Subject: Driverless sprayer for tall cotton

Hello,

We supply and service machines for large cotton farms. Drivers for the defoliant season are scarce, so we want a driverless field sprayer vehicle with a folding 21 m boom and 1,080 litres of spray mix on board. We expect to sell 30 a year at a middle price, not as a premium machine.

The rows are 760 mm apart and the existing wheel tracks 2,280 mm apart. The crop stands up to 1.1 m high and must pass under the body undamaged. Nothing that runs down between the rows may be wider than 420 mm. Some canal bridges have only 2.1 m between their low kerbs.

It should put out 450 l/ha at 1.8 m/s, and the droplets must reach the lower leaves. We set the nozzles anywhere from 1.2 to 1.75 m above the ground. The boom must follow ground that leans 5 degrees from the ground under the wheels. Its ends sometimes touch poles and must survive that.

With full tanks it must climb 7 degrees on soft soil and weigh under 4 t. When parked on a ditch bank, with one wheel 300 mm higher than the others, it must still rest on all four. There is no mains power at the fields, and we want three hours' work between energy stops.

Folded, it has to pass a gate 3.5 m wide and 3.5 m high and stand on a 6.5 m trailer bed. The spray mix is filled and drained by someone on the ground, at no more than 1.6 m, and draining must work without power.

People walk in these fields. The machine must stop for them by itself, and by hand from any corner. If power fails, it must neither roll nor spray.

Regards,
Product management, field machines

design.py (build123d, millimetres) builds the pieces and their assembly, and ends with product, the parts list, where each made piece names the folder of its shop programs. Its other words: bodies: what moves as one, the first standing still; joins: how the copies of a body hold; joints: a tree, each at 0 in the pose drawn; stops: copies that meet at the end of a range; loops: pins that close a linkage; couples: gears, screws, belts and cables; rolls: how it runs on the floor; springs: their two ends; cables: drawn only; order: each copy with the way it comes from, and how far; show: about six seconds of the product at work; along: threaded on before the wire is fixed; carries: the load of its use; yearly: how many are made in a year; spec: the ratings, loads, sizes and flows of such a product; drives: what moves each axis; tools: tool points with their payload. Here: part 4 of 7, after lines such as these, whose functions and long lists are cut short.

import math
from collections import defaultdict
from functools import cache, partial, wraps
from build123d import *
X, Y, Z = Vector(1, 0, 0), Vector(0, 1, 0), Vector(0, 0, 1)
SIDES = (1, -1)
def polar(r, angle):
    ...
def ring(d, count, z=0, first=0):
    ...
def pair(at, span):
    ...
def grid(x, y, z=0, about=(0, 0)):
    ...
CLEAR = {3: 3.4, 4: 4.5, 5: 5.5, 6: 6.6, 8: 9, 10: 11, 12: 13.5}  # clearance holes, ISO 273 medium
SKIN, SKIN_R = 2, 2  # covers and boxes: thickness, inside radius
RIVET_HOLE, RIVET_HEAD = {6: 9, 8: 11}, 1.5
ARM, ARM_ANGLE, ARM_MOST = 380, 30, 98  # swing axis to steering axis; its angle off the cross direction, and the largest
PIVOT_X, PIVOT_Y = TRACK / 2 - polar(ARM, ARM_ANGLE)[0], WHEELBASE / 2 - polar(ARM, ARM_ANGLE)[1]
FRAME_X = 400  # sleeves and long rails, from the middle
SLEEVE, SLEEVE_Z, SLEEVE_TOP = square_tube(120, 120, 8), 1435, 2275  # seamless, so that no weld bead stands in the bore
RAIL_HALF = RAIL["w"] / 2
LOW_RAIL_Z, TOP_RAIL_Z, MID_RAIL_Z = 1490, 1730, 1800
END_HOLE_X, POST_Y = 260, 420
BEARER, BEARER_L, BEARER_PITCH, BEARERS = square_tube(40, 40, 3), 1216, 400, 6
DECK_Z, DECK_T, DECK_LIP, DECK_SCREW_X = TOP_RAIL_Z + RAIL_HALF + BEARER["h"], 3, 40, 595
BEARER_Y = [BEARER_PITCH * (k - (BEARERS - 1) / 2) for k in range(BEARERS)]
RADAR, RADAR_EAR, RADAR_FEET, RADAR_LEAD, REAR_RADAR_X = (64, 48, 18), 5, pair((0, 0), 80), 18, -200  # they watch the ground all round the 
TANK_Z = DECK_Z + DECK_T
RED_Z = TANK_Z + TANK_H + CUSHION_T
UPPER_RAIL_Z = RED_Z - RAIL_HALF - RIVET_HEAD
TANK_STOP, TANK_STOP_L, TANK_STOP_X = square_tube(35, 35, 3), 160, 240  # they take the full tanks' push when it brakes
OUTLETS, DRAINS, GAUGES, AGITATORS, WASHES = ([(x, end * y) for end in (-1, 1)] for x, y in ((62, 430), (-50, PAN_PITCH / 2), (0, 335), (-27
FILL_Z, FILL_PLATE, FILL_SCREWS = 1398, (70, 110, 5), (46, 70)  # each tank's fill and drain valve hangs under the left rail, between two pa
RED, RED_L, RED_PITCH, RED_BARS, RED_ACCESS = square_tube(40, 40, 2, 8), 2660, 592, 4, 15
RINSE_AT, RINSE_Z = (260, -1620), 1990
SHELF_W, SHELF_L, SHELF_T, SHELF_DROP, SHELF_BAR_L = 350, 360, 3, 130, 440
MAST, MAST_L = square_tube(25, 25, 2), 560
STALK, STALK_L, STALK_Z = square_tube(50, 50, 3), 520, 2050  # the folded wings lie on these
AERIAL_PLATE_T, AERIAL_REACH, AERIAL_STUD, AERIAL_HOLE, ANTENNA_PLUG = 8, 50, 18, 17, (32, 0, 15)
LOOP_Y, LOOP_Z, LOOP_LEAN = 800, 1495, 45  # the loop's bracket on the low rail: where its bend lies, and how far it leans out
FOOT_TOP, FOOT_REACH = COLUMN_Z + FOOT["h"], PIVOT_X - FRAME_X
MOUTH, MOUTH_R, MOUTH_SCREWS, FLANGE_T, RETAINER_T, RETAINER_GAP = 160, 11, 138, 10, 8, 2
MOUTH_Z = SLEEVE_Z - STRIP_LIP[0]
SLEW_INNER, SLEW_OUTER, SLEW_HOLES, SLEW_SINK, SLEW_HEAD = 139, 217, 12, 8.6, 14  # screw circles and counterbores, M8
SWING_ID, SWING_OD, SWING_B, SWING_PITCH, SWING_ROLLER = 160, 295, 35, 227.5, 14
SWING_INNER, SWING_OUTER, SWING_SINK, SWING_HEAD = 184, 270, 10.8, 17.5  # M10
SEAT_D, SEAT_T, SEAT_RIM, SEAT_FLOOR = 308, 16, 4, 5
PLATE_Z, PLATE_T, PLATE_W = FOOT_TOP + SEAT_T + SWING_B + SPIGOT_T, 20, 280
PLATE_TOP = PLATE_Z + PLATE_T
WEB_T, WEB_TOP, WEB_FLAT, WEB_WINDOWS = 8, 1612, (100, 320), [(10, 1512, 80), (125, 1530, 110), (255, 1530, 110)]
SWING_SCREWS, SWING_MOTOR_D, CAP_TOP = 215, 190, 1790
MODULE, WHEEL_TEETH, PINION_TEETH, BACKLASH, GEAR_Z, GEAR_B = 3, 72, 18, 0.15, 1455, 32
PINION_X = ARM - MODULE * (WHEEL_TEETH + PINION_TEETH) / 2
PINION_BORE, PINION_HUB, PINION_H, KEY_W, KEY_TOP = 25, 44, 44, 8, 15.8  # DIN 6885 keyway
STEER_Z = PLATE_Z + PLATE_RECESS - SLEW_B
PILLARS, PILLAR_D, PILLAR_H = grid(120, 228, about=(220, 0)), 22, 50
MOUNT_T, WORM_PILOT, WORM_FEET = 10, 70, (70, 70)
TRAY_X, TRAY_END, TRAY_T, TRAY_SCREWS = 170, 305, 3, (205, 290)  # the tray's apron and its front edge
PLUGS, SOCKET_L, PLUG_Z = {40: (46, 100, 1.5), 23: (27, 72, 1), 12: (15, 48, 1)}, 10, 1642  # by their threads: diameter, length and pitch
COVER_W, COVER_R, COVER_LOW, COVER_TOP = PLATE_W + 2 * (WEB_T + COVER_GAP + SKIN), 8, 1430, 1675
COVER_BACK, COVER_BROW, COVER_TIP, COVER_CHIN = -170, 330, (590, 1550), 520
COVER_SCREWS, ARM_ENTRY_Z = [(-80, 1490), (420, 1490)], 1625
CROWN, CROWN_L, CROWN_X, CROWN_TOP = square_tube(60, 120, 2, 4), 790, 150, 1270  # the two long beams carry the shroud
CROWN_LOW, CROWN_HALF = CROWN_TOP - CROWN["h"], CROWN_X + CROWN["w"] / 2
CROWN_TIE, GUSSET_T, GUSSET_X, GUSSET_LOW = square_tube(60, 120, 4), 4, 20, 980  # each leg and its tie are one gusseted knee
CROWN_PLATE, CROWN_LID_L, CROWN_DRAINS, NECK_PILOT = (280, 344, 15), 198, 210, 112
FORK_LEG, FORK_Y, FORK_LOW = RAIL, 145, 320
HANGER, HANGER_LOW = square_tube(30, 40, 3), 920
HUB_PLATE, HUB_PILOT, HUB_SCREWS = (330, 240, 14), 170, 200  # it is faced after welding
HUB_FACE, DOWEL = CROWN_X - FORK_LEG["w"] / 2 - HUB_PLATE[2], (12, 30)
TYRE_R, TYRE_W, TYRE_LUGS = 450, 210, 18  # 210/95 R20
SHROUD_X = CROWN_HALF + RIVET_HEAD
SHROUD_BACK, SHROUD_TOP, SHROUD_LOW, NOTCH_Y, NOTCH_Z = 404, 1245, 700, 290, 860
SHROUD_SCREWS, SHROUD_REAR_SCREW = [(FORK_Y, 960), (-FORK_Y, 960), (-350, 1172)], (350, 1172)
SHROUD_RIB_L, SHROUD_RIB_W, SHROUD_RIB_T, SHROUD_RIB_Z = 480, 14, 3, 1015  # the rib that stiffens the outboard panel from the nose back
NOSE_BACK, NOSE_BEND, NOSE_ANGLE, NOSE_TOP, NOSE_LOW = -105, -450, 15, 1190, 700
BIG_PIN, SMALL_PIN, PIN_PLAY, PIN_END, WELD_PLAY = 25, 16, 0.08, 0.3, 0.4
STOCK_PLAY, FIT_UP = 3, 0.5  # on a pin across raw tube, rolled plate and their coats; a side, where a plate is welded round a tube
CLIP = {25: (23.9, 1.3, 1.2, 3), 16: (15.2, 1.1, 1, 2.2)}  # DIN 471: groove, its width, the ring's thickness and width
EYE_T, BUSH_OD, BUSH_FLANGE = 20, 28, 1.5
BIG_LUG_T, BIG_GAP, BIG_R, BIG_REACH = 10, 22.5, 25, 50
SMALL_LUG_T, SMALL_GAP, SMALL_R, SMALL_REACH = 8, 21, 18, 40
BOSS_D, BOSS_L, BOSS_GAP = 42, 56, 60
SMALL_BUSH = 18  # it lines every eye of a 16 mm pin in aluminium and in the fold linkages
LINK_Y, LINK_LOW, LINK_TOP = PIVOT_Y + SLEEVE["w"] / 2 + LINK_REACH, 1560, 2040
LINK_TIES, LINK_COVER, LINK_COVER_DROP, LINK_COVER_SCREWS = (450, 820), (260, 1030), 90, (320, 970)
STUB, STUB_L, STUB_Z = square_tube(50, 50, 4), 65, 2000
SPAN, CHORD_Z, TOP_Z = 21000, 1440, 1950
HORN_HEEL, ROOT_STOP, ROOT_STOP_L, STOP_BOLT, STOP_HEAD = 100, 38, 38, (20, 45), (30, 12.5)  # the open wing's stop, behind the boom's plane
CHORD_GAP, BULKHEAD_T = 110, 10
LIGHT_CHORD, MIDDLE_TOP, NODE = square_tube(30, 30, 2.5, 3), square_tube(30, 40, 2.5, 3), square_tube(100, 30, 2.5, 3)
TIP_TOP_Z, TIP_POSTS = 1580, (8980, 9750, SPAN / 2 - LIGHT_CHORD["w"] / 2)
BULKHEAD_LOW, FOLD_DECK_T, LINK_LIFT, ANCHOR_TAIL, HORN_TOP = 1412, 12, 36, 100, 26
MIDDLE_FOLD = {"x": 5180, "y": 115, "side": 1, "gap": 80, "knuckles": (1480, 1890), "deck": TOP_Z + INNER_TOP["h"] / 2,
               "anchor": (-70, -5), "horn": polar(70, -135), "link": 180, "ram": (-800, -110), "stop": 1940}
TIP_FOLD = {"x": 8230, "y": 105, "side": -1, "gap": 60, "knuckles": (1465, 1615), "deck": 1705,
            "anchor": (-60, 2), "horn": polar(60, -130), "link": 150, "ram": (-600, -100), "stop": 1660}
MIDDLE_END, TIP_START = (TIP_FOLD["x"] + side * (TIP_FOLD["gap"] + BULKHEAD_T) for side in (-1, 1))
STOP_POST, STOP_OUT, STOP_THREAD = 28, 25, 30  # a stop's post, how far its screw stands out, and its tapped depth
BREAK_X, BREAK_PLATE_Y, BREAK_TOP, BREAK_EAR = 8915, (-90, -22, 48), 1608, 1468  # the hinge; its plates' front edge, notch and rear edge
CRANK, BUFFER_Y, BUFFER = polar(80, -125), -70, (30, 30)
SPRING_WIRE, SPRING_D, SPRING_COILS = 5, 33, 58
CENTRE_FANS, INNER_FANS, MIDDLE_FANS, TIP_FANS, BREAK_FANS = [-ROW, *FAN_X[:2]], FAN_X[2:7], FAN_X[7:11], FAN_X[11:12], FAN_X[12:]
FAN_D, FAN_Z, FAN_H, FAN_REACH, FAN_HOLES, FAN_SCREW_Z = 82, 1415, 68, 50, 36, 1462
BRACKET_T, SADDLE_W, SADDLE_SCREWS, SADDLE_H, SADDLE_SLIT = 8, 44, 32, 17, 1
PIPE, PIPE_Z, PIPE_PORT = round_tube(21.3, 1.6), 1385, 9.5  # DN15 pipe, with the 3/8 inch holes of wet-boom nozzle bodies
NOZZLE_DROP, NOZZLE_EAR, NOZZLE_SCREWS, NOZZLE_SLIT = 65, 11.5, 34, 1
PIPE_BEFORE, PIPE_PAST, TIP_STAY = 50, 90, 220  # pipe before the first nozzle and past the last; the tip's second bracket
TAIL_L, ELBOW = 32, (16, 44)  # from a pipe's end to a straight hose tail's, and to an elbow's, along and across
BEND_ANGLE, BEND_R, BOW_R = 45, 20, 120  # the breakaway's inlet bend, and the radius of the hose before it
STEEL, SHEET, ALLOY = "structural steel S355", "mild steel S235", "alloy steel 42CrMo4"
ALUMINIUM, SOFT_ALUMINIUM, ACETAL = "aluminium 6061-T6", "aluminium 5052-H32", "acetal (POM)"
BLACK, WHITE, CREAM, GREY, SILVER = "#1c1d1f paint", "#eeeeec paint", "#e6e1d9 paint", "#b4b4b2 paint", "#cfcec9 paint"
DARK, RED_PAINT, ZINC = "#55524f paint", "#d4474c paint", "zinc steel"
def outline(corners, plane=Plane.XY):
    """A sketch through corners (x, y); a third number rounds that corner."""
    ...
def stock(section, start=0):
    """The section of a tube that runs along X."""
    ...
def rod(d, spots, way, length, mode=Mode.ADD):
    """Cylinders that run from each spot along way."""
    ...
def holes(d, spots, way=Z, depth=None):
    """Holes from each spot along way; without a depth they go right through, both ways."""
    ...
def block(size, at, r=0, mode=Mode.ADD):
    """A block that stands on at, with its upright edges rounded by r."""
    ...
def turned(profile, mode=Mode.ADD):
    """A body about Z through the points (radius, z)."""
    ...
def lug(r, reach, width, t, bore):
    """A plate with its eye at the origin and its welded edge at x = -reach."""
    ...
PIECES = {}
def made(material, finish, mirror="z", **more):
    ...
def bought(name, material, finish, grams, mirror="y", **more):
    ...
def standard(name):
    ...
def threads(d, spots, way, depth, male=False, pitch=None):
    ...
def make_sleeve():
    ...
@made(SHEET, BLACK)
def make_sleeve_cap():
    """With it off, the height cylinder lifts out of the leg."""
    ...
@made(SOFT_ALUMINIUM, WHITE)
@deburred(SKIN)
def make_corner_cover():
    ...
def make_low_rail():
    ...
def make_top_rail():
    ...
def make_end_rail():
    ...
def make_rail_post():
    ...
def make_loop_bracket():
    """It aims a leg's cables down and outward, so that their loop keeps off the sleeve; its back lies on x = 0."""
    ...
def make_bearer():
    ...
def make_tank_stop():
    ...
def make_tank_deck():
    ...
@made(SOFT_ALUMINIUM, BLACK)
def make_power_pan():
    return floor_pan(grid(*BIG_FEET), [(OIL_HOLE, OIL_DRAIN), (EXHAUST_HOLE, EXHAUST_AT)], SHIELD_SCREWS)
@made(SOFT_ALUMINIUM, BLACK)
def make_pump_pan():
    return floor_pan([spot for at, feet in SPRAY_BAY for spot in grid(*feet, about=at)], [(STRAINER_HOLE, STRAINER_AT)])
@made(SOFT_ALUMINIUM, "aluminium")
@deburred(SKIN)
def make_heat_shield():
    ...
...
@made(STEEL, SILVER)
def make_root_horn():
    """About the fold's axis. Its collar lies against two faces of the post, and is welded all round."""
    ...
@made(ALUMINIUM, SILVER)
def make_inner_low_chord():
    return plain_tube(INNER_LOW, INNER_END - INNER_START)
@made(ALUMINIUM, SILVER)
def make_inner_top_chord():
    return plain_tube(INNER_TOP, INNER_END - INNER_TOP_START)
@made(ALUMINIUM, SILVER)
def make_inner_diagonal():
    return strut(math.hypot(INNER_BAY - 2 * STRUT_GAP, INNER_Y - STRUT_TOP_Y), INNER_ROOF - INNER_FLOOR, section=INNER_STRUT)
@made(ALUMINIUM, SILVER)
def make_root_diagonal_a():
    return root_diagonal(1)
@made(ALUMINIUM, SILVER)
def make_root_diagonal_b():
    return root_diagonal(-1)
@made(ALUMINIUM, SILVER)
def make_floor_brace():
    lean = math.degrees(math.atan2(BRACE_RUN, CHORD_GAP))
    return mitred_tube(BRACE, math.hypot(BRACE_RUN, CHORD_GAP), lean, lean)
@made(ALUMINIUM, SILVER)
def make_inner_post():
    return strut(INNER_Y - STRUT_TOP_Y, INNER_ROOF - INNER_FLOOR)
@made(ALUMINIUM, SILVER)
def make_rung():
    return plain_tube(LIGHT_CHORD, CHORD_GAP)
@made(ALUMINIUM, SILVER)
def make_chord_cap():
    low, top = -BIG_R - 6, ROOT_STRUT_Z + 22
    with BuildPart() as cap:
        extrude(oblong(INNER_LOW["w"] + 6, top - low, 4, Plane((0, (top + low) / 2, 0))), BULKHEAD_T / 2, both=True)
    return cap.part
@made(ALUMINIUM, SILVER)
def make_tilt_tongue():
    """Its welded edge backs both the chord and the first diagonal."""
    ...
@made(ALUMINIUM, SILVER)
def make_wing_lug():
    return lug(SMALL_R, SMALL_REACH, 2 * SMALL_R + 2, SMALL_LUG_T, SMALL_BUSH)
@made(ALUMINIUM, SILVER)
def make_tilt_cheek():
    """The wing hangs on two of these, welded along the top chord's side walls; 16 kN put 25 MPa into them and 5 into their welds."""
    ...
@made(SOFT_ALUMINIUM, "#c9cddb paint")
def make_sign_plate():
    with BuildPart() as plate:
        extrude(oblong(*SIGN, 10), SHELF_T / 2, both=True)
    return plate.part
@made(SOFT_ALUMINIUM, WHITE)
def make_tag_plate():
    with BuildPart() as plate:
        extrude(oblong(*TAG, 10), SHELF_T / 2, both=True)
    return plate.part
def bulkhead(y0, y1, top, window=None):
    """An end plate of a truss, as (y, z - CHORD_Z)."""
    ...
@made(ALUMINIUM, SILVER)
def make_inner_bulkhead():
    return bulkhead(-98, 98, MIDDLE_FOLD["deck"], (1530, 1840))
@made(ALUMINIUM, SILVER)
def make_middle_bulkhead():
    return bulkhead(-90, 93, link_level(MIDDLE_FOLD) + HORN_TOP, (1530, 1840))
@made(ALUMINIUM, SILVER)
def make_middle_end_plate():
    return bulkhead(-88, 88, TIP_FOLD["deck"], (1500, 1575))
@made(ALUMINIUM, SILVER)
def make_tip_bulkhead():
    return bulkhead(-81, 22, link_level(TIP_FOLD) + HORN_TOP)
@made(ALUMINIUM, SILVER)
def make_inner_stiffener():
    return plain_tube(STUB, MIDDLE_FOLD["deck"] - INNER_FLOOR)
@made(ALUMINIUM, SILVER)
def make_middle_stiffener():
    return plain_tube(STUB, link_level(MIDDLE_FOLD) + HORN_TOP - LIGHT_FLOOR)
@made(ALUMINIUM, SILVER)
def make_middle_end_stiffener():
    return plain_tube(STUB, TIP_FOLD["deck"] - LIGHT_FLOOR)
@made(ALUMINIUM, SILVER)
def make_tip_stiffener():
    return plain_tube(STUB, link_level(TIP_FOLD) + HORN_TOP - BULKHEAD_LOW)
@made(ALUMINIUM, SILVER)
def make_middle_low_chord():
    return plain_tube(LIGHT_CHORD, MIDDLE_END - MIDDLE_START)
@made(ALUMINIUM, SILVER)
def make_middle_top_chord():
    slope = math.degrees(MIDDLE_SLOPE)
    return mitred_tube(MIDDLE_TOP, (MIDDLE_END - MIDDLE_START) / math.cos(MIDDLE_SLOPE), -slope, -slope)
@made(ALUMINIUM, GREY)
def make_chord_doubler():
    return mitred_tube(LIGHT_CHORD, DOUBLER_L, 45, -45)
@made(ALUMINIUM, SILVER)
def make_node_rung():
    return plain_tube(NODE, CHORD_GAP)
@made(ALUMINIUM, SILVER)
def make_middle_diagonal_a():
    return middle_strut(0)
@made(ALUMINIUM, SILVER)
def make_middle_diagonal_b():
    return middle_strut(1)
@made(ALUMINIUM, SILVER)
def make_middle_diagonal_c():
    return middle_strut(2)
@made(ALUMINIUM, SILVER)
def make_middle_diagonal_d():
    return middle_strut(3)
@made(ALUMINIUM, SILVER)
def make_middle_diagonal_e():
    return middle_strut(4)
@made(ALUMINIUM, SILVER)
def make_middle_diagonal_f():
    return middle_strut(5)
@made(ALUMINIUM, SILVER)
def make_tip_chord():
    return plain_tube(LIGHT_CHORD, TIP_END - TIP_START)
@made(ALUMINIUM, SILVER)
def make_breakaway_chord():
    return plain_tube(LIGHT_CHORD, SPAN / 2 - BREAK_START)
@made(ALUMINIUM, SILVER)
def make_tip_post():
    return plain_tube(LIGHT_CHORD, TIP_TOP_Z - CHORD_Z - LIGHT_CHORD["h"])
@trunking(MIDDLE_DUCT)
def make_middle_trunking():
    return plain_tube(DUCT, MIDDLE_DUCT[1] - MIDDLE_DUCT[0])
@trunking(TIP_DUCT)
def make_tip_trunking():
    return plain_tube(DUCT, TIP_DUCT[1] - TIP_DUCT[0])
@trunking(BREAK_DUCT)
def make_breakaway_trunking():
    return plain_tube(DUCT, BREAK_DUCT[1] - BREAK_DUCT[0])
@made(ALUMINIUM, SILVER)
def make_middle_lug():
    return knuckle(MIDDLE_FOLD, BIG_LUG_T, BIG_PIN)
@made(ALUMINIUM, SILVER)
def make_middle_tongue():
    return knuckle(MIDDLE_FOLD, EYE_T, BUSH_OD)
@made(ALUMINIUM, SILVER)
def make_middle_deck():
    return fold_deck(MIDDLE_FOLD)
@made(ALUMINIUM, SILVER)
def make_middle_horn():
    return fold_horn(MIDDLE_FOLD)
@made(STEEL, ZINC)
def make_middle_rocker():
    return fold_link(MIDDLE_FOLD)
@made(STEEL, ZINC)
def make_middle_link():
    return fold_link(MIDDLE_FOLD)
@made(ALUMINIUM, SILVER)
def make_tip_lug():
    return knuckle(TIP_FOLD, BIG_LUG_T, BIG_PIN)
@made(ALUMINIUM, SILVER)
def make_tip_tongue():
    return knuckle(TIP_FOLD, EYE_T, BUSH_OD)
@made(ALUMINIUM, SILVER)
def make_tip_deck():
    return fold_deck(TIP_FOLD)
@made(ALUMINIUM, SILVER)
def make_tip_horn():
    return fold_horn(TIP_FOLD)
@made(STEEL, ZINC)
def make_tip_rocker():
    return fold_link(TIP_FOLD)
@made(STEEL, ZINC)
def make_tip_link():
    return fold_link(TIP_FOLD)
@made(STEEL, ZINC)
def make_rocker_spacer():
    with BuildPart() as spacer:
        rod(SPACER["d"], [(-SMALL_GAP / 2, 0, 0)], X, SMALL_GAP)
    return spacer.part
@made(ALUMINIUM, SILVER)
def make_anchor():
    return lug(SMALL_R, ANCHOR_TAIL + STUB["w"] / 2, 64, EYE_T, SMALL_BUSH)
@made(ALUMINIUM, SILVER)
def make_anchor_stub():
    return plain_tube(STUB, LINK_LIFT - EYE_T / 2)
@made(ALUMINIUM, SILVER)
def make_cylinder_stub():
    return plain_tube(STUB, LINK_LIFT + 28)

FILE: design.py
def post_profile(length, d=STOP_POST):
    return [(0, 0), (d / 2 - 1, 0), (d / 2, 1), (d / 2, length - 1), (d / 2 - 1, length), (0, length)]


def stop_post(length, thread, d=STOP_POST):
    with BuildPart() as post:
        turned(post_profile(length, d))
        holes(thread, [(0, 0, length)], -Z, STOP_THREAD)
    return post.part


POSTS = {"Root stop": (ROOT_STOP_L, STOP_BOLT[0], ROOT_STOP), "Middle stop": (2 * MIDDLE_FOLD["gap"] - STOP_OUT, 10), "Tip stop": (2 * TIP_FOLD["gap"] - STOP_OUT, 10), "Buffer post": (2 * SMALL_REACH - BUFFER[1], 8)}


@made(STEEL, DARK, "y")
def make_root_stop():
    return stop_post(*POSTS["Root stop"])


@made(ALUMINIUM, SILVER, "y")
def make_middle_stop():
    return stop_post(*POSTS["Middle stop"])


@made(ALUMINIUM, SILVER, "y")
def make_tip_stop():
    return stop_post(*POSTS["Tip stop"])


# ---------------------------------------------------------------- The breakaway

@made(ALUMINIUM, SILVER, "y")
def make_buffer_post():
    return stop_post(*POSTS["Buffer post"])


@bought("rubber stop buffer 30 x 30, stud M8 x 20", "rubber NR", "black rubber", 40, threads=threads(8, [(0, 0, 0)], -Z, 20, True))
def make_buffer():
    with BuildPart() as buffer:
        turned([(0, -20), (4, -20), (4, 0), (BUFFER[0] / 2, 0), (BUFFER[0] / 2, BUFFER[1], 3), (0, BUFFER[1])])
    return buffer.part


@made(ALUMINIUM, SILVER)
def make_tip_end_plate():
    """The spring passes over its ear."""
    (front, notch, rear), (low, ear, top) = BREAK_PLATE_Y, (z - CHORD_Z for z in (BULKHEAD_LOW, BREAK_EAR, BREAK_TOP))
    with BuildPart() as plate:
        extrude(outline([(front, low, 6), (rear, low, 6), (rear, top, 6), (notch, top, 6), (notch, ear, 12), (front, ear, 6)]), BULKHEAD_T / 2, both=True)
    return plate.part


@made(ALUMINIUM, SILVER)
def make_breakaway_plate():
    return bulkhead(BREAK_PLATE_Y[0], BREAK_PLATE_Y[2], BREAK_TOP)


@made(ALUMINIUM, SILVER)
def make_breakaway_tongue():
    return lug(SMALL_R, SMALL_REACH, 2 * SMALL_R + 2, EYE_T, SMALL_BUSH)


@made(ALUMINIUM, SILVER)
def make_spring_crank():
    return lug(SMALL_R, SMALL_REACH - CRANK[0], 2 * SMALL_R + 2, SMALL_LUG_T, SMALL_BUSH)


TIP_STIFFENER_Y = (LIGHT_CHORD["w"] + STUB["w"]) / 2
SPRING_Z = (CHORD_Z + TIP_TOP_Z) / 2
SPRING_PINS = Vector(TIP_START + STUB["w"] + SMALL_REACH, -TIP_STIFFENER_Y, SPRING_Z), Vector(BREAK_X + CRANK[0], CRANK[1], SPRING_Z)


@bought("tension spring, wire 5, outside 38, 58 coils, 3 N/mm, free length 360 inside its hooks, zinc plated", "spring steel", ZINC, 950)
def make_return_spring():
    """Along X from its first pin, stretched by 135 as it is fitted: 500 N, which hold the tip with 34 N m."""
    r, span = SPRING_D / 2, (SPRING_PINS[1] - SPRING_PINS[0]).length
    eye = r - (SMALL_PIN + SPRING_WIRE) / 2
    first = eye + 2 * r
    with BuildPart() as spring:
        with BuildLine() as wire:
            coil = Helix((span - 2 * first) / SPRING_COILS, span - 2 * first, r, mode=Mode.PRIVATE).moved(Plane((first, 0, 0), x_dir=Y, z_dir=X).location)
            add(coil)
            for end, centre, way in ((0, eye, -1), (1, span - eye, 1)):
                Spline(coil @ end, (centre, r, 0), tangents=(coil % end * way, X * way))
                ThreePointArc((centre, r, 0), (centre + way * r, 0, 0), Vector(centre, 0, 0) + Vector(-way, -1, 0).normalized() * r)
        with BuildSketch(Plane(wire.wire() @ 0, z_dir=wire.wire() % 0)):
            Circle(SPRING_WIRE / 2)
        sweep(path=wire.wire())
    return spring.part


# ---------------------------------------------------------------- Fans, pipes and nozzles

def fan_bracket():
    """It stands across the boom, as (y, z - CHORD_Z); the pipe is clamped into its lower edge."""
    half, pipe = CHORD_GAP / 2, PIPE_Z - CHORD_Z
    low = pipe + SADDLE_SLIT / 2
    with BuildPart() as bracket:
        extrude(outline([(-SADDLE_W / 2, low), (SADDLE_W / 2, low), (half, -22), (half, 20), (30, 38, 4), (-30, 38, 4), (-half, 20), (-half, -22)]), BRACKET_T / 2, both=True)
        holes(PIPE["d"], [(0, pipe)])
        holes(4, pair((0, low), SADDLE_SCREWS), Y, 13)
        holes(CLEAR[5], pair((0, FAN_SCREW_Z - CHORD_Z), FAN_HOLES))
    return bracket.part


@made(ALUMINIUM, "aluminium")
def make_pipe_saddle():
    half = SADDLE_W / 2
    with BuildPart() as saddle:
        extrude(outline([(-half, -SADDLE_H, 2), (half, -SADDLE_H, 2), (half, -SADDLE_SLIT / 2), (-half, -SADDLE_SLIT / 2)]), BRACKET_T / 2, both=True)
        holes(PIPE["d"], [(0, 0)])
        holes(CLEAR[4], pair((0, 0), SADDLE_SCREWS), Y)
    return saddle.part


@made(ALUMINIUM, SILVER)
def make_fan_bracket():
    return fan_bracket()


@made(STEEL, SILVER)
def make_centre_bracket():
    return fan_bracket()


def spray_pipe(fans, past=PIPE_PAST):
    """Along X, with its first nozzle at 0."""
    with BuildPart() as pipe:
        extrude(stock(PIPE, -PIPE_BEFORE), PIPE_BEFORE + fans[-1] - fans[0] + past)
        holes(PIPE_PORT, [(x - fans[0], 0, 0) for x in fans], -Z, PIPE["d"])
    return pipe.part


@made("stainless steel 304", "stainless steel", "y")
def make_centre_pipe():
    return spray_pipe(CENTRE_FANS, PIPE_BEFORE)


@made("stainless steel 304", "stainless steel", "y")
def make_inner_pipe():
    return spray_pipe(INNER_FANS)


@made("stainless steel 304", "stainless steel", "y")
def make_middle_pipe():
    return spray_pipe(MIDDLE_FANS)


@made("stainless steel 304", "stainless steel", "y")
def make_tip_pipe():
    return spray_pipe(TIP_FANS, TIP_STAY + PIPE_PAST)


@made("stainless steel 304", "stainless steel", "y")
def make_breakaway_pipe():
    return spray_pipe(BREAK_FANS)


NOZZLE_TAPS = [(0, side * NOZZLE_SCREWS / 2, NOZZLE_SLIT / 2) for side in SIDES]


@bought("clamp-on nozzle body for 21.3 mm pipe, 9.5 mm spigot with Viton O-ring, anti-drip valve, bayonet cap and ceramic cone tip, 4.7 l/min at 4 bar", "acetal", "black plastic", 52)
def make_nozzle():
    """About the pipe's axis, which lies along X."""
    with BuildPart() as nozzle:
        block((26, NOZZLE_SCREWS + 12, NOZZLE_EAR - NOZZLE_SLIT / 2), (0, 0, -NOZZLE_EAR), 5)
        turned([(0, -NOZZLE_EAR), (12, -NOZZLE_EAR), (12, -44), (13, -44), (13, -57), (7, -59), (6, -NOZZLE_DROP), (0, -NOZZLE_DROP)])
        rod(22, [(0, 0, -30)], -X, 34)  # anti-drip valve
        holes(PIPE["d"], [(0, 0, 0)], X)
        rod(PIPE_PORT - 0.2, [(0, 0, -NOZZLE_EAR)], Z, 4)
        turned([(0, 0), (3, 0), (1.2, -NOZZLE_DROP), (0, -NOZZLE_DROP)], Mode.SUBTRACT)
        holes(CLEAR[4], NOZZLE_TAPS)
    return nozzle.part


@bought("upper clamp for that nozzle body, with two brass M4 inserts", "acetal", "black plastic", 12, threads=threads(4, NOZZLE_TAPS, Z, 9))
def make_nozzle_clamp():
    with BuildPart() as clamp:
        rod(PIPE["d"] + 7, [(-13, 0, 0)], X, 26)
        split(bisect_by=Plane.XY.offset(NOZZLE_SLIT / 2))
        block((26, NOZZLE_SCREWS + 12, 9), (0, 0, NOZZLE_SLIT / 2), 5)
        holes(PIPE["d"], [(0, 0, 0)], X)
        holes(4, NOZZLE_TAPS)
    return clamp.part


def press_socket(beyond):
    """The end of a fitting that is pressed onto the pipe, and the profile of what follows."""
    r = PIPE["d"] / 2
    turned([(r, -20), (r + 2.5, -20), (r + 2.5, 4), *beyond, (7, 0), (r, 0)])


@bought("press fitting 21.3 mm with O-ring and 19 mm hose tail", "stainless steel", "stainless steel", 60)
def make_hose_tail():
    with BuildPart() as fitting:
        press_socket([(9.5, 6), (9.5, TAIL_L), (7, TAIL_L)])
    return fitting.part


@bought("press elbow 21.3 mm with O-ring and 19 mm hose tail", "stainless steel", "stainless steel", 95)
def make_hose_elbow():
    along, across = ELBOW
    with BuildPart() as fitting:
        press_socket([(11, 6), (11, along + 11, 5), (0, along + 11), (0, along + 8), (7, along + 8)])
        rod(19, [(across, 0, along)], -X, across - 5)
        holes(13, [(0, 0, along)], X, across)
    return fitting.part


@bought("press bend 21.3 mm, 45 degrees, with O-ring and 19 mm hose tail", "stainless steel", "stainless steel", 90)
def make_hose_bend():
    along, across = ELBOW
    out, cut = Z.rotate(Axis.Y, BEND_ANGLE), BEND_R * math.tan(math.radians(BEND_ANGLE / 2))
    with BuildPart() as fitting:
        press_socket([(9.5, 6), (9.5, along - cut), (7, along - cut)])
        revolve(fitting.faces().sort_by(Axis.Z)[-1], Axis((BEND_R, 0, along - cut), Y), BEND_ANGLE)
        extrude(fitting.faces().sort_by(Axis((0, 0, 0), out))[-1], across - cut, out)
    return fitting.part


@bought("flush valve: ball valve DN15 with 21.3 mm press end and wing handle", "stainless steel", "stainless steel", 130)
def make_flush_valve():
    with BuildPart() as valve:  # drawn shut, as one solid
        press_socket([(14, 6), (14, 30), (10, 32), (10, 42), (7, 42), (7, 28), (0, 28), (0, 8), (7, 8)])
        rod(9, [(10, 0, 18)], X, 10)
        block((8, 44, 10), (23, 0, 13), 3)
    return valve.part


FAN_UNIT = "brushless motor 96 V 200 W with 70 mm ducted fan, 36 m/s, with sealed fused speed controller, guard and brass M5 inserts"
FAN_TAPS = [(FAN_REACH, side * FAN_HOLES / 2, FAN_SCREW_Z - FAN_Z) for side in SIDES]


@bought(FAN_UNIT, "PA6-GF30", "black plastic", 330, threads=threads(5, FAN_TAPS, -X, 10))
def make_fan_duct():
    r = FAN_D / 2
    with BuildPart() as duct:
        block((20, FAN_HOLES + 16, 30), (FAN_REACH - 10, 0, FAN_SCREW_Z - FAN_Z - 18))  # foot and controller
        rod(FAN_D - 6, [(0, 0, 0)], Z, FAN_H - 6)
        turned([(0, FAN_H - 6), (r - 3, FAN_H - 6), (r, FAN_H), (0, FAN_H)])
        holes(FAN_D - 11, [(0, 0)])
        rod(30, [(0, 0, 2)], Z, 38)  # motor
        with Locations((0, 0, 16)), PolarLocations(25, 3):
            Box(24, 2, 24)
        holes(5.1, [(0, 0, 40)], -Z, 14)
        holes(5, FAN_TAPS, -X, 10)
    return duct.part


@bought(FAN_UNIT, "PA6-GF30", "black plastic", 40)
def make_fan_rotor():
    with BuildPart() as rotor:
        turned([(0, 26.1), (2.5, 26.1), (2.5, 41), (15, 41), (15, 56), (4, 65), (0, 65)])
        with Locations((0, 0, 49)), PolarLocations(23.5, 6):
            Box(21, 15, 1.2, rotation=(40, 0, 0))
    return rotor.part


SONAR_TAPS = [(25, side * FAN_HOLES / 2, 0) for side in SIDES]


@bought("ultrasonic boom height sensor 24 V, CAN, 0.2 to 2 m, IP67", "PA6", "black plastic", 210, threads=threads(5, SONAR_TAPS, -X, 10))
def make_height_sensor():
    with BuildPart() as sensor:
        block((50, 52, 28), (0, 0, -14), 4)
        rod(34, [(0, 0, -14)], -Z, 40)
        rod(14, [(0, 0, 14)], Z, 10)  # M12 plug
        holes(5, SONAR_TAPS, -X, 10)
    return sensor.part


# ---------------------------------------------------------------- Standard screws and nuts

def with_socket(profile, top, across, deep):
    with BuildPart() as screw:
        turned(profile)
        with BuildSketch(Plane.XY.offset(top)):
            RegularPolygon(across / 2, 6, major_radius=False)
        extrude(amount=-deep, mode=Mode.SUBTRACT)
    return screw.part


shank = lambda d, length: [(0, -length), (d / 2 - 0.12 * min(d, 5), -length), (d / 2, 0.12 * min(d, 5) - length), (d / 2, 0)]


@cache
def cap_screw(d, length):
    head, key = {3: (5.5, 2.5), 4: (7, 3), 5: (8.5, 4), 6: (10, 5), 8: (13, 6), 10: (16, 8), 12: (18, 10)}[d]
    return with_socket([*shank(d, length), (head / 2, 0), (head / 2, 0.9 * d), (head / 2 - 0.09 * d, d), (0, d)], d, key, 0.55 * d)


@cache
def button_screw(d, length):
    return with_socket([*shank(d, length), (5.25, 0), (5.25, 0.9), (4.2, 2.2), (2.5, 3.3), (0, 3.3)], 3.3, 4, 2)


@cache
def set_screw(d, length):
    return with_socket([*shank(d, length), (0, 0)], 0, d / 2, 0.6 * d)


def hexagon_nut(d, across, high, collar=0):
    with BuildPart() as nut:
        with BuildSketch():
            RegularPolygon(across / 2, 6, major_radius=False)
        extrude(amount=high)
        rod(0.94 * across, [(0, 0, 0)], Z, high + collar)
        holes(d, [(0, 0)])
    return nut.part


@cache
def lock_nut(d):
    return hexagon_nut(d, *{6: (10, 5.2, 1.8)}[d])


@cache
def thin_nut(d):
    return hexagon_nut(d, *{10: (16, 5), 16: (24, 8), 20: (30, 10)}[d])


WASHERS = {12: (13, 24, 2.5)}  # ISO 7089, 300 HV


@cache
def washer(d):
    bore, outside, t = WASHERS[d]
    with BuildPart() as disc:
        rod(outside, [(0, 0, 0)], Z, t)
        holes(bore, [(0, 0)])
    return disc.part


@standard(f"ISO4017 M{STOP_BOLT[0]}x{STOP_BOLT[1]}")
def make_stop_bolt():
    r, high = STOP_HEAD[0] / 2, STOP_HEAD[1]
    with BuildPart() as bolt:
        turned([*shank(*STOP_BOLT), (r - 0.05, 0), (r + 2.5, 2), (r + 2.5, high - 2), (r - 0.05, high), (0, high)])
        with BuildSketch():
            RegularPolygon(r, 6, major_radius=False)
        extrude(amount=STOP_BOLT[1], both=True, mode=Mode.INTERSECT)
    return bolt.part


@standard(f"ISO2338 {DOWEL[0]}x{DOWEL[1]}")
def make_dowel():
    """Its m6 is 0.007 to 0.018 over the reamed hole."""
    with BuildPart() as dowel:
        rod(DOWEL[0], [(0, 0, 0)], Z, DOWEL[1])
        chamfer(dowel.edges().filter_by(GeomType.CIRCLE), DOWEL[0] / 10)
    return dowel.part


STANDARD = {"Cap screw": "ISO4762", "Button screw": "ISO7380", "Set screw": "ISO4026", "Lock nut": "ISO7040", "Thin nut": "ISO4035", "Washer": "ISO7089"}


# ---------------------------------------------------------------- Where the copies sit, and the order in which they go in

PLACES, BODIES = defaultdict(list), defaultdict(list)
JOINS, JOINTS, LOOPS, COUPLES, STOPS, SPRINGS, DRIVES, WHEELS, ROTORS, RAMS, FRAME = [], [], [], [], [], [], [], [], [], {}, {}
HANDS = {1: "left", -1: "right"}

class Stage:
    """A sub-assembly with coordinates of its own; with hand -1 it is the mirror image, for the robot's right side."""

    def __init__(self, name, body, origin=(0, 0, 0), x=X, z=Z, hand=1, steps=None):
        self.name, self.body, self.hand, self.bushes = name, body, hand, []
        self.plane, self.steps = Plane(Vector(origin), x_dir=x, z_dir=z), [] if steps is None else steps

    def group(self, name, body=None):
        """A new sub-assembly in the same coordinates."""
        return Stage(name, body or self.body, self.plane.origin, self.plane.x_dir, self.plane.z_dir, self.hand)

    def way(self, v):
        v = Vector(v)
        w = self.plane.x_dir * v.X + self.plane.y_dir * v.Y + self.plane.z_dir * v.Z
        return Vector(self.hand * w.X, w.Y, w.Z)

    def point(self, p):
        return Vector(self.hand * self.plane.origin.X, self.plane.origin.Y, self.plane.origin.Z) + self.way(p)

    def place(self, title, at, x=None, z=Z, body=None, mirror="y"):
        """Sets one copy down with its own x and z along these ways, and returns its name."""
        x = x or (X if abs(z.X) < 0.9 else Y)
        PLACES[title].append(Plane(self.point(at), x_dir=self.way(x), z_dir=self.way(z) * (self.hand if mirror == "z" else 1)).location)
        name = f"{title}-{len(PLACES[title])}"
        BODIES[body or self.body].append(name)
        return name

    def step(self, copies, way, travel):
        move = {"path": [list(self.way(v)) for v in way]} if isinstance(way, list) else {"from": list(self.way(way).normalized()), "travel": travel}
        self.steps.append({"put": copies, **(move if self.steps else {})})

    def put(self, make, at, way=Z, travel=250, x=None, z=Z, body=None, **joins):
        """One copy that comes from way; weld=[...], press=[...] and the like name what it is joined to."""
        name = self.place(make.title, at, x, z, body, make.mirror)
        self.step([name], way, travel)
        JOINS.extend([name, other, how] for how, others in joins.items() for other in others)
        return name

    def many(self, make, spots, way=Z, travel=80, x=None, z=Z, body=None, **joins):
        names = [self.place(make.title, at, x, z, body, make.mirror) for at in spots]
        self.step(names, way, travel)
        JOINS.extend([name, other, how] for name in names for how, others in joins.items() for other in others)
        return names

    def unit(self, parts, way, travel, x=None, z=Z):
        """The parts (make, at, body) of one bought unit."""
        names = [self.place(make.title, at, x, z, body, make.mirror) for make, at, body in parts]
        self.step(names, way, travel)
        return names

    def screws(self, d, length, spots, head=Z, kind="Cap screw", body=None, way=None):
        """Class 10.9 in the legs and 8.8 or A2 elsewhere, all with medium threadlocker."""
        title = f"{kind} M{d}x{length}"
        PIECES[title] = {"bought": f"{STANDARD[kind]} M{d}x{length}"}
        names = [self.place(title, at, z=head, body=body) for at in spots]
        self.step(names, way or head, length + 4)
        return names

    def nuts(self, kind, d, spots, way, travel=20, path=None):
        PIECES[f"{kind} M{d}"] = {"bought": f"{STANDARD[kind]} M{d}"}
        self.step([self.place(f"{kind} M{d}", at, z=way) for at in spots], path or way, travel)

    def rivet_nuts(self, d, spots, head, wall, thin=False):
        """Set in a coated wall, with the tops of their heads at the spots."""
        make = make_short_rivet_nut if thin else make_small_rivet_nut if d == 6 else make_big_rivet_nut
        self.many(make, [Vector(at) - head * RIVET_HEAD for at in spots], head, 25, z=head, crimp=[wall])  # their necks are upset behind the wall

    def plugs(self, each, unit=(0, 0, 0)):
        """A plug on each of these sockets of a unit."""
        for d, at, way in each:
            self.put({40: make_power_plug, 23: make_servo_plug, 12: make_signal_plug}[d], Vector(unit) + at, way, 2 * SOCKET_L, z=way)

    def cable_gland(self, at, up, out, wall, path=None):
        """Its head lies on the wall's outside, and its nut behind."""
        self.put(make_cable_gland, at, out, 30, up, out)
        self.put(make_gland_nut, Vector(at) - out * wall, path or -out, 20, up.cross(out), -out)

    def take(self, other, way, travel):
        self.steps.append({"group": other.name, "steps": other.steps})
        self.step([f"@{other.name}"], way, travel)

    def lugs(self, make, eye, toward, axis, onto, gap=SMALL_GAP, t=SMALL_LUG_T, x=None):
        """A pair of lugs, welded on what lies behind their eye."""
        return [self.put(make, Vector(eye) + axis * side * (gap + t) / 2, toward, 100, x or toward, axis, weld=[onto]) for side in SIDES]

    def line(self, plates, eye, axis, over=SMALL_GAP + 2 * SMALL_LUG_T):
        """Notes a small bush for each outer face of an eye that is so wide over its plates."""
        self.bushes += [(make_small_bush, Vector(eye) + axis * side * over / 2, axis * side, plate) for side, plate in zip(SIDES, plates)]

    def press_bushes(self):
        """Once all is welded and coated."""
        for make, at, way, seat in self.bushes:
            self.put(make, at, way, 30 if make is make_bush else SMALL_LUG_T + 2, z=way, press=[seat])

    def tongue(self, make, eye, toward, axis, onto, x=None, z=None):
        """A hinge's middle plate. It is bored beforehand, and a ground bar through both of a hinge holds them in line for welding."""
        name = self.put(make, Vector(eye) - axis * BUSH_FLANGE / 2, toward, 100, x or toward, z or axis, weld=[onto])
        self.bushes.append((make_bush, Vector(eye) + axis * (EYE_T - BUSH_FLANGE) / 2, axis, name))

    def boss(self, at, axis, onto):
        """A boss through a tube, for two bushes."""
        name = self.put(make_boss, at, axis, 70, z=axis, weld=[onto])
        self.bushes += [(make_bush, Vector(at) + axis * side * BOSS_L / 2, axis * side, name) for side in SIDES]

    def pin(self, make, at, head, body, aside=None, shims=False):
        d, grip = PINS[make.title]
        seat = Vector(at) + head * (grip - STOCK_PLAY * shims) / 2
        pin = self.put(make, seat, [head * (grip + 10), aside * 100] if aside else head, grip + 10, z=head, body=body)
        if shims:
            self.put(make_shim_pack, seat - head * grip, -head, 10, z=head, body=body)
        clip = make_big_circlip if d == BIG_PIN else make_small_circlip
        self.put(clip, seat - head * (grip + PIN_END + CLIP[d][2]), -head, 6, z=head, body=body, snap=[pin])

    def joint(self, name, on, moves, at, axis, span=None, kind="hinge", **more):
        axis = self.way(axis) * (self.hand if kind == "hinge" else 1)
        JOINTS.append({"name": name, "type": kind, "on": on, "moves": moves, "at": list(self.point(at)), "axis": list(axis), **({"range": span} if span else {}), **more})

    def loop(self, bodies, at, axis):
        LOOPS.append({"between": bodies, "at": list(self.point(at)), "axis": list(self.way(axis))})

    def ram(self, name, ram, makes, base, end, axis, on, to, way, travel=200):
        """A cylinder between two bodies, still unpinned."""
        base, end, case, piston = Vector(base), Vector(end), f"{name} case", f"{name} rod"
        along, spare = (end - base).normalized(), ram["closed"] - (end - base).length
        parts = self.unit([(makes[0], base, case), (makes[1], end, piston)], way, travel, along, axis)
        self.joint(f"{name} swivel", on, case, base, axis)
        self.joint(f"{name} stroke", case, piston, end, along, [spare, spare + ram["stroke"]], "slide")
        self.loop([to, piston], end, axis)
        RAMS[name] = ram, Plane(base, x_dir=along, z_dir=axis)
        return parts


def drive(joint, by, rated, peak, speed, brake=True):
    DRIVES.append({"joint": joint, "by": by, "rated": rated, "peak": peak, "speed": speed, "brake": brake})


LIFT_PARTS, ROOT_PARTS, TILT_PARTS = (make_lift_cylinder, make_lift_rod), (make_root_cylinder, make_root_rod), (make_tilt_cylinder, make_tilt_rod)
LIGHT_PARTS, DAMPER_PARTS = (make_light_cylinder, make_light_rod), (make_damper, make_damper_rod)
LIFT_BASE = (0, PIVOT_Y + RAIL_HALF + BIG_REACH, LOW_RAIL_Z)
LIFT_EYE = (0, LINK_Y + LINK_TIES[1], LINK_TOP - RAIL_HALF - BIG_REACH)
SLEEVE_FACE = PIVOT_Y + SLEEVE["w"] / 2
SHELF_BAR = Vector(FRAME_X + SLEEVE["w"] / 2 - SHELF_BAR_L, -SLEEVE_FACE - RAIL_HALF, RINSE_Z - 15)
MAST_FOOT = SHELF_BAR + (MAST["w"], 0, RAIL_HALF)
RADIO_AT = MAST_FOOT + (-AERIAL_REACH + 10, 0, MAST_L + AERIAL_PLATE_T)
antenna_at = lambda side: Vector(side * (END_HOLE_X + AERIAL_REACH), side * RED_PITCH * (RED_BARS - 1) / 2, RED_Z + RED["h"] + AERIAL_PLATE_T)  # right front and left rear


def loop_mount(robot, side, end):
    """The coordinates of a leg's loop bracket."""
    return Stage(robot.name, "chassis", (side * (FRAME_X + RAIL_HALF), end * LOOP_Y, LOOP_Z), X * side, steps=robot.steps)


def weld_chassis(robot):
    """MIG fillets all round; the weldment is drilled, then powder coated."""
    sleeves, end_rails = {}, {}
    levels = (LOW_RAIL_Z, MID_RAIL_Z, UPPER_RAIL_Z)
    for side in SIDES:
        x = side * FRAME_X
        frame = robot if side == 1 else robot.group("right side frame")
        sleeves[side, -1] = frame.put(make_sleeve, (x, -PIVOT_Y, SLEEVE_Z), x=Z, z=Y * side)
        rails = [frame.put(make, (x, 0, z), Y, x=Y, weld=[sleeves[side, -1]]) for make, z in ((make_low_rail, LOW_RAIL_Z), (make_top_rail, TOP_RAIL_Z))]
        sleeves[side, 1] = frame.put(make_sleeve, (x, PIVOT_Y, SLEEVE_Z), Y, x=Z, z=Y * side, weld=rails)
        FRAME["low", side], FRAME["top", side] = rails
        for end in SIDES:
            frame.put(make_rail_post, (x, end * POST_Y, LOW_RAIL_Z + RAIL_HALF), X, x=Z, z=Y, weld=rails)
            frame.put(make_sleeve_flange, (x, end * PIVOT_Y, MOUTH_Z + FLANGE_T / 2), -Z, 50, weld=[sleeves[side, end]])
        if side == 1:
            end_rails = {(end, z): robot.put(make_end_rail, (0, end * PIVOT_Y, z), -X, z=-Z if z == LOW_RAIL_Z else Z, weld=[sleeves[1, end]]) for end in SIDES for z in levels}
        else:
            robot.take(frame, -X, 300)
            JOINS.extend([rail, sleeves[-1, end], "weld"] for (end, _), rail in end_rails.items())
    FRAME.update(end_rails)
    for end in SIDES:
        stops = [(side * TANK_STOP_X, end * (PIVOT_Y - RAIL_HALF - TANK_STOP["w"] / 2), MID_RAIL_Z - RAIL_HALF) for side in SIDES]
        robot.many(make_tank_stop, stops, Y * -end, 100, Z, Y, weld=[FRAME[end, MID_RAIL_Z]])
    for y in BEARER_Y:
        robot.put(make_bearer, (0, y, DECK_Z - BEARER["h"] / 2), travel=600, weld=[FRAME["top", side] for side in SIDES])
    robot.many(make_valve_hanger, [(FRAME_X, y, FILL_Z) for _, y in DRAINS], -Z, x=Y, z=X, weld=[FRAME["low", 1]])
    for side in SIDES:
        for end in SIDES:
            loop_mount(robot, side, end).put(make_loop_bracket, (0, 0, 0), X, 100, weld=[FRAME["low", side]])
        for z in (LINK_LOW, LINK_TOP):
            robot.lugs(make_link_lug, (side * FRAME_X, LINK_Y, z), Y, X, sleeves[side, 1], BOSS_GAP, BIG_LUG_T)
        FRAME["stalk", side] = robot.put(make_stalk, (side * STALK_X, -PIVOT_Y, STALK_Z), X * side, x=X * side, z=-Y, weld=[sleeves[side, -1]])
    robot.lugs(make_hinge_lug, LIFT_BASE, Y, X, end_rails[1, LOW_RAIL_Z], BIG_GAP, BIG_LUG_T)
    bar = robot.put(make_shelf_bar, SHELF_BAR, -Y, weld=[sleeves[1, -1]])
    FRAME["shelf"] = robot.put(make_shelf, (*RINSE_AT, RINSE_Z), -Y, weld=[bar])
    mast = robot.put(make_mast, MAST_FOOT, x=Z, z=Y, weld=[bar])
    robot.put(make_aerial_plate, RADIO_AT - Z * AERIAL_PLATE_T / 2, x=-X, weld=[mast])
    FRAME["deck"] = robot.put(make_tank_deck, (0, 0, DECK_Z), travel=600)
    for side in SIDES:  # the nuts go in through the bearers' open ends
        robot.screws(6, 16, [(side * DECK_SCREW_X, y, TANK_Z) for y in BEARER_Y], kind="Button screw")
        robot.nuts("Lock nut", 6, [(side * DECK_SCREW_X, y, DECK_Z - BEARER["wall"]) for y in BEARER_Y], -Z, path=[Z * -14, X * side * 40])


def weld_fork(fork, side):
    """In the fork's coordinates: x inboard, z from the ground."""
    middle = CROWN_TOP - CROWN["h"] / 2
    beam = fork.put(make_crown_beam, (-CROWN_X, 0, middle), x=-Y)
    ties, legs, inner, stubs = [], [], [], []
    for end in SIDES:
        knee = fork.group(f"{fork.name} {'rear' if end != side else 'front'} knee")
        legs.append(knee.put(make_fork_leg, (CROWN_X, end * FORK_Y, FORK_LOW), x=Z, z=Y))
        ties.append(knee.put(make_crown_tie, (CROWN["w"] / 2 - CROWN_X, end * FORK_Y, middle), -X, weld=legs[-1:]))
        gussets = [knee.put(make_fork_gusset, (0, end * (y - way * GUSSET_T / 2), CROWN_TOP), Y * end * way, 50, z=-Y, weld=[legs[-1], ties[-1]]) for way, y in ((-1, KNEE_IN), (1, KNEE_OUT))]
        inner.append(gussets[0])
        stubs.append(knee.put(make_crown_stub, (CROWN_X, 0, middle), Y * end, x=Y * end, weld=gussets[1:]))
        fork.take(knee, X, 100)
        JOINS.append([ties[-1], beam, "weld"])
    spacer = fork.put(make_crown_spacer, (CROWN_X, -KNEE_IN, middle), X, x=Y, weld=inner)
    hangers = [fork.put(make_shroud_hanger, (HANGER["w"] / 2 - CROWN_HALF, end * FORK_Y, HANGER_LOW), -Z, x=Z, z=-Y, weld=[beam]) for end in SIDES]
    FRAME[fork.body] = fork.put(make_hub_plate, (HUB_FACE + HUB_PLATE[2] / 2, 0, TYRE_R), -X, x=Y, z=X, weld=legs)
    plate = fork.put(make_crown_plate, (0, 0, CROWN_TOP + CROWN_PLATE[2] / 2), weld=[*ties, *legs, beam, spacer])
    for end, stub in zip(SIDES, stubs):
        fork.put(make_crown_lid, (0, end * CROWN_PLATE[1] / 2, CROWN_TOP + SKIN / 2), x=X * end, weld=[beam, stub])
    fork.put(make_neck_guard, (0, 0, NECK_Z), x=Z, z=Y, weld=[plate])
    fork.put(make_crown_cap, (0, side * (CROWN_L + SKIN) / 2, middle), Y * side, z=Y, weld=[beam, stubs[side < 0]])
    for way, posts, beams in ((1, legs, stubs), (-1, hangers, [beam] * 2)):
        for y, z in SHROUD_SCREWS + [SHROUD_REAR_SCREW] * (way < 0):
            thin = z > CROWN_LOW
            fork.rivet_nuts(6, [(way * SHROUD_X, -side * y, z)], X * way, (beams if thin else posts)[y * side > 0], thin)


def build_arm(leg, arm, names):
    """The arm with its two bearings and drives, on the leg's seat."""
    frame = arm.group(f"{names['leg']} arm frame")
    plate = frame.put(make_arm_plate, (0, 0, PLATE_Z))
    webs = [frame.put(make_arm_web, (0, side * (PLATE_W + WEB_T) / 2, PLATE_Z), Y * side, z=-Y, weld=[plate]) for side in SIDES]
    steer = lambda d, count, z: [(ARM + x, y, z) for x, y, z in ring(d, count, z, 15)]
    frame.unit([(make_slewing_outer_ring, (ARM, 0, GEAR_FOOT), None), (make_slewing_inner_ring, (ARM, 0, GEAR_FOOT), names["fork"])], -Z, 60, z=-Z)
    frame.screws(8, 35, steer(SLEW_OUTER, SLEW_HOLES, STEER_Z + SLEW_SINK), -Z)
    wheel = frame.put(make_steering_wheel, (ARM, 0, GEAR_FOOT), body=names["fork"])
    frame.screws(8, 45, steer(SLEW_INNER, SLEW_HOLES, GEAR_Z + GEAR_B - GEAR_SINK), body=names["fork"])

    seat = FOOT_TOP + SEAT_T
    arm.unit([(make_swing_outer_ring, (0, 0, seat), names["column"]), (make_swing_inner_ring, (0, 0, seat), None)], Z, 60)
    arm.screws(10, 40, ring(SWING_OUTER, SLEW_HOLES, seat + SWING_B - SWING_SINK, 15), body=names["column"])
    arm.put(make_swing_spigot, (0, 0, seat + SWING_B), travel=60)
    arm.take(frame, Z, 100)
    arm.screws(10, 35, ring(SWING_INNER, SLEW_HOLES, PLATE_TOP - PLATE_SINK, 15))
    swing = arm.unit([(make_swing_motor, (0, 0, PLATE_TOP), None), (make_swing_motor_shaft, (0, 0, PLATE_TOP), names["column"])], Z, 300)
    arm.screws(10, 30, ring(SWING_SCREWS, 6, PLATE_TOP + SWING_FLANGE))

    worm = arm.group(f"{names['leg']} steering drive")
    turn = Vector(polar(1, 180 / PINION_TEETH))
    worm.put(make_motor_mount, (PINION_X, 0, WORM_Z - MOUNT_T / 2))
    steering = [worm.place(make_steering_motor.title, (PINION_X, 0, WORM_Z)), worm.place(make_steering_motor_shaft.title, (PINION_X, 0, WORM_Z), turn, body=names["pinion"])]
    worm.step(steering, Z, 100)
    worm.screws(8, 20, grid(*WORM_FEET, WORM_Z - MOUNT_T, (PINION_X, 0)), -Z)
    pinion = worm.put(make_steering_pinion, (PINION_X, 0, GEAR_Z), -Z, 60, turn, body=names["pinion"])
    worm.screws(5, 8, [Vector(PINION_X, 0, GEAR_Z + PINION_SCREW_Z) - turn * (PINION_BORE / 2 - 0.01 + 8)], -turn, "Set screw", names["pinion"])
    arm.many(make_pillar, [(x, y, PLATE_TOP) for x, y, _ in PILLARS], travel=200)
    arm.take(worm, Z, 250)
    arm.screws(10, 80, [(x, y, WORM_Z) for x, y, _ in PILLARS])

    tray = arm.group(f"{names['leg']} drive tray")
    tray.put(make_drive_tray, DRIVE_AT)
    tray.put(make_leg_drive, DRIVE_AT, -X, 60)
    tray.screws(5, 12, [DRIVE_AT + tap + X * TRAY_T for tap in DRIVE_TAPS], X)
    arm.take(tray, Z, 200)
    arm.screws(4, 12, [(x, side * (PLATE_W + WEB_T) / 2, WEB_TOP + TRAY_T) for x in TRAY_SCREWS for side in SIDES])
    for each, at in ((DRIVE_SOCKETS.values(), DRIVE_AT), ([SWING_SOCKET], (0, 0, PLATE_TOP)), ([WORM_SOCKET], (PINION_X, 0, WORM_Z))):
        arm.plugs(each, at)

    cover = arm.group(f"{names['leg']} arm cover")  # TIG seams, dressed
    shell = cover.put(make_arm_cover, (0, 0, COVER_LOW))
    cover.put(make_arm_nose, (0, 0, COVER_LOW), X, weld=[shell])
    cover.put(make_arm_back, (COVER_BACK + SKIN / 2, 0, COVER_LOW), -X, x=Y, z=X, weld=[shell])
    cover.cable_gland((COVER_BACK, 0, ARM_ENTRY_Z), Z, -X, SKIN)
    cover.put(make_motor_seal, (0, 0, COVER_TOP - SKIN), travel=20)
    cover.put(make_stop_button, ARM_STOP, NOSE_UP, 60, NOSE_SLOPE, NOSE_UP)
    cover.put(make_button_ring, ARM_STOP - NOSE_UP * SKIN, -NOSE_UP, 50, NOSE_SLOPE, -NOSE_UP)
    cover.put(make_corner_radar, CHIN.origin, CHIN.z_dir, 40, Y, CHIN.z_dir)
    cover.screws(6, 16, [CHIN.from_local_coords((x, y, RADAR_EAR)) for x, y, _ in RADAR_FEET], CHIN.z_dir)
    cover.nuts("Lock nut", 6, [CHIN.from_local_coords((x, y, -SKIN)) for x, y, _ in RADAR_FEET], -CHIN.z_dir, path=[CHIN.z_dir * -60, Z * -150])
    for side, web in zip(SIDES, webs):
        arm.many(make_rubber_washer, [(x, side * (PLATE_W / 2 + WEB_T), z) for x, z in COVER_SCREWS], Y * side, 20, z=Y * side, glue=[web])
    arm.take(cover, Z, 450)
    for side in SIDES:
        arm.screws(6, 12, [(x, side * COVER_W / 2, z) for x, z in COVER_SCREWS], Y * side, "Button screw")
    COUPLES.append({"follows": f"{names['leg']} pinion", "drive": f"{names['leg']} steering", "ratio": -WHEEL_TEETH / PINION_TEETH, "between": [pinion, wheel]})
    return swing, steering


def dress_fork(skin, side, leg):
    """The shroud slides on from behind and the nose from ahead."""
    cover = skin.group(f"{leg} shroud")
    outer = cover.put(make_left_shroud if side == 1 else make_right_shroud, (0, 0, SHROUD_LOW))
    cover.put(make_inner_shroud, (-side * (SHROUD_X + SKIN / 2), 0, SHROUD_LOW), X * -side, x=Y, z=X, weld=[outer])
    cover.put(make_shroud_rib, (side * (SHROUD_X + SKIN + SHROUD_RIB_T / 2), (NOSE_BACK + SHROUD_BACK) / 2, SHROUD_RIB_Z), X * side, x=Y, z=X, weld=[outer])
    skin.take(cover, Y, 950)
    nose = skin.group(f"{leg} nose")
    front = nose.put(make_nose_front, (0, 0, NOSE_LOW))
    for make, way in ((make_left_nose_side, X), (make_right_nose_side, -X)):
        nose.put(make, (0, 0, NOSE_LOW), Y + way, weld=[front])
    skin.take(nose, -Y, 450)
    for way in SIDES:
        spots = SHROUD_SCREWS + [SHROUD_REAR_SCREW] * (way == side)
        skin.screws(6, 25, [(way * NOSE_X, y, z) for y, z in spots if y < NOSE_BACK], X * way, "Button screw")
        skin.screws(6, 20, [(way * (SHROUD_X + SKIN), y, z) for y, z in spots if y > NOSE_BACK], X * way, "Button screw")


ARMS, FORKS = {}, {}
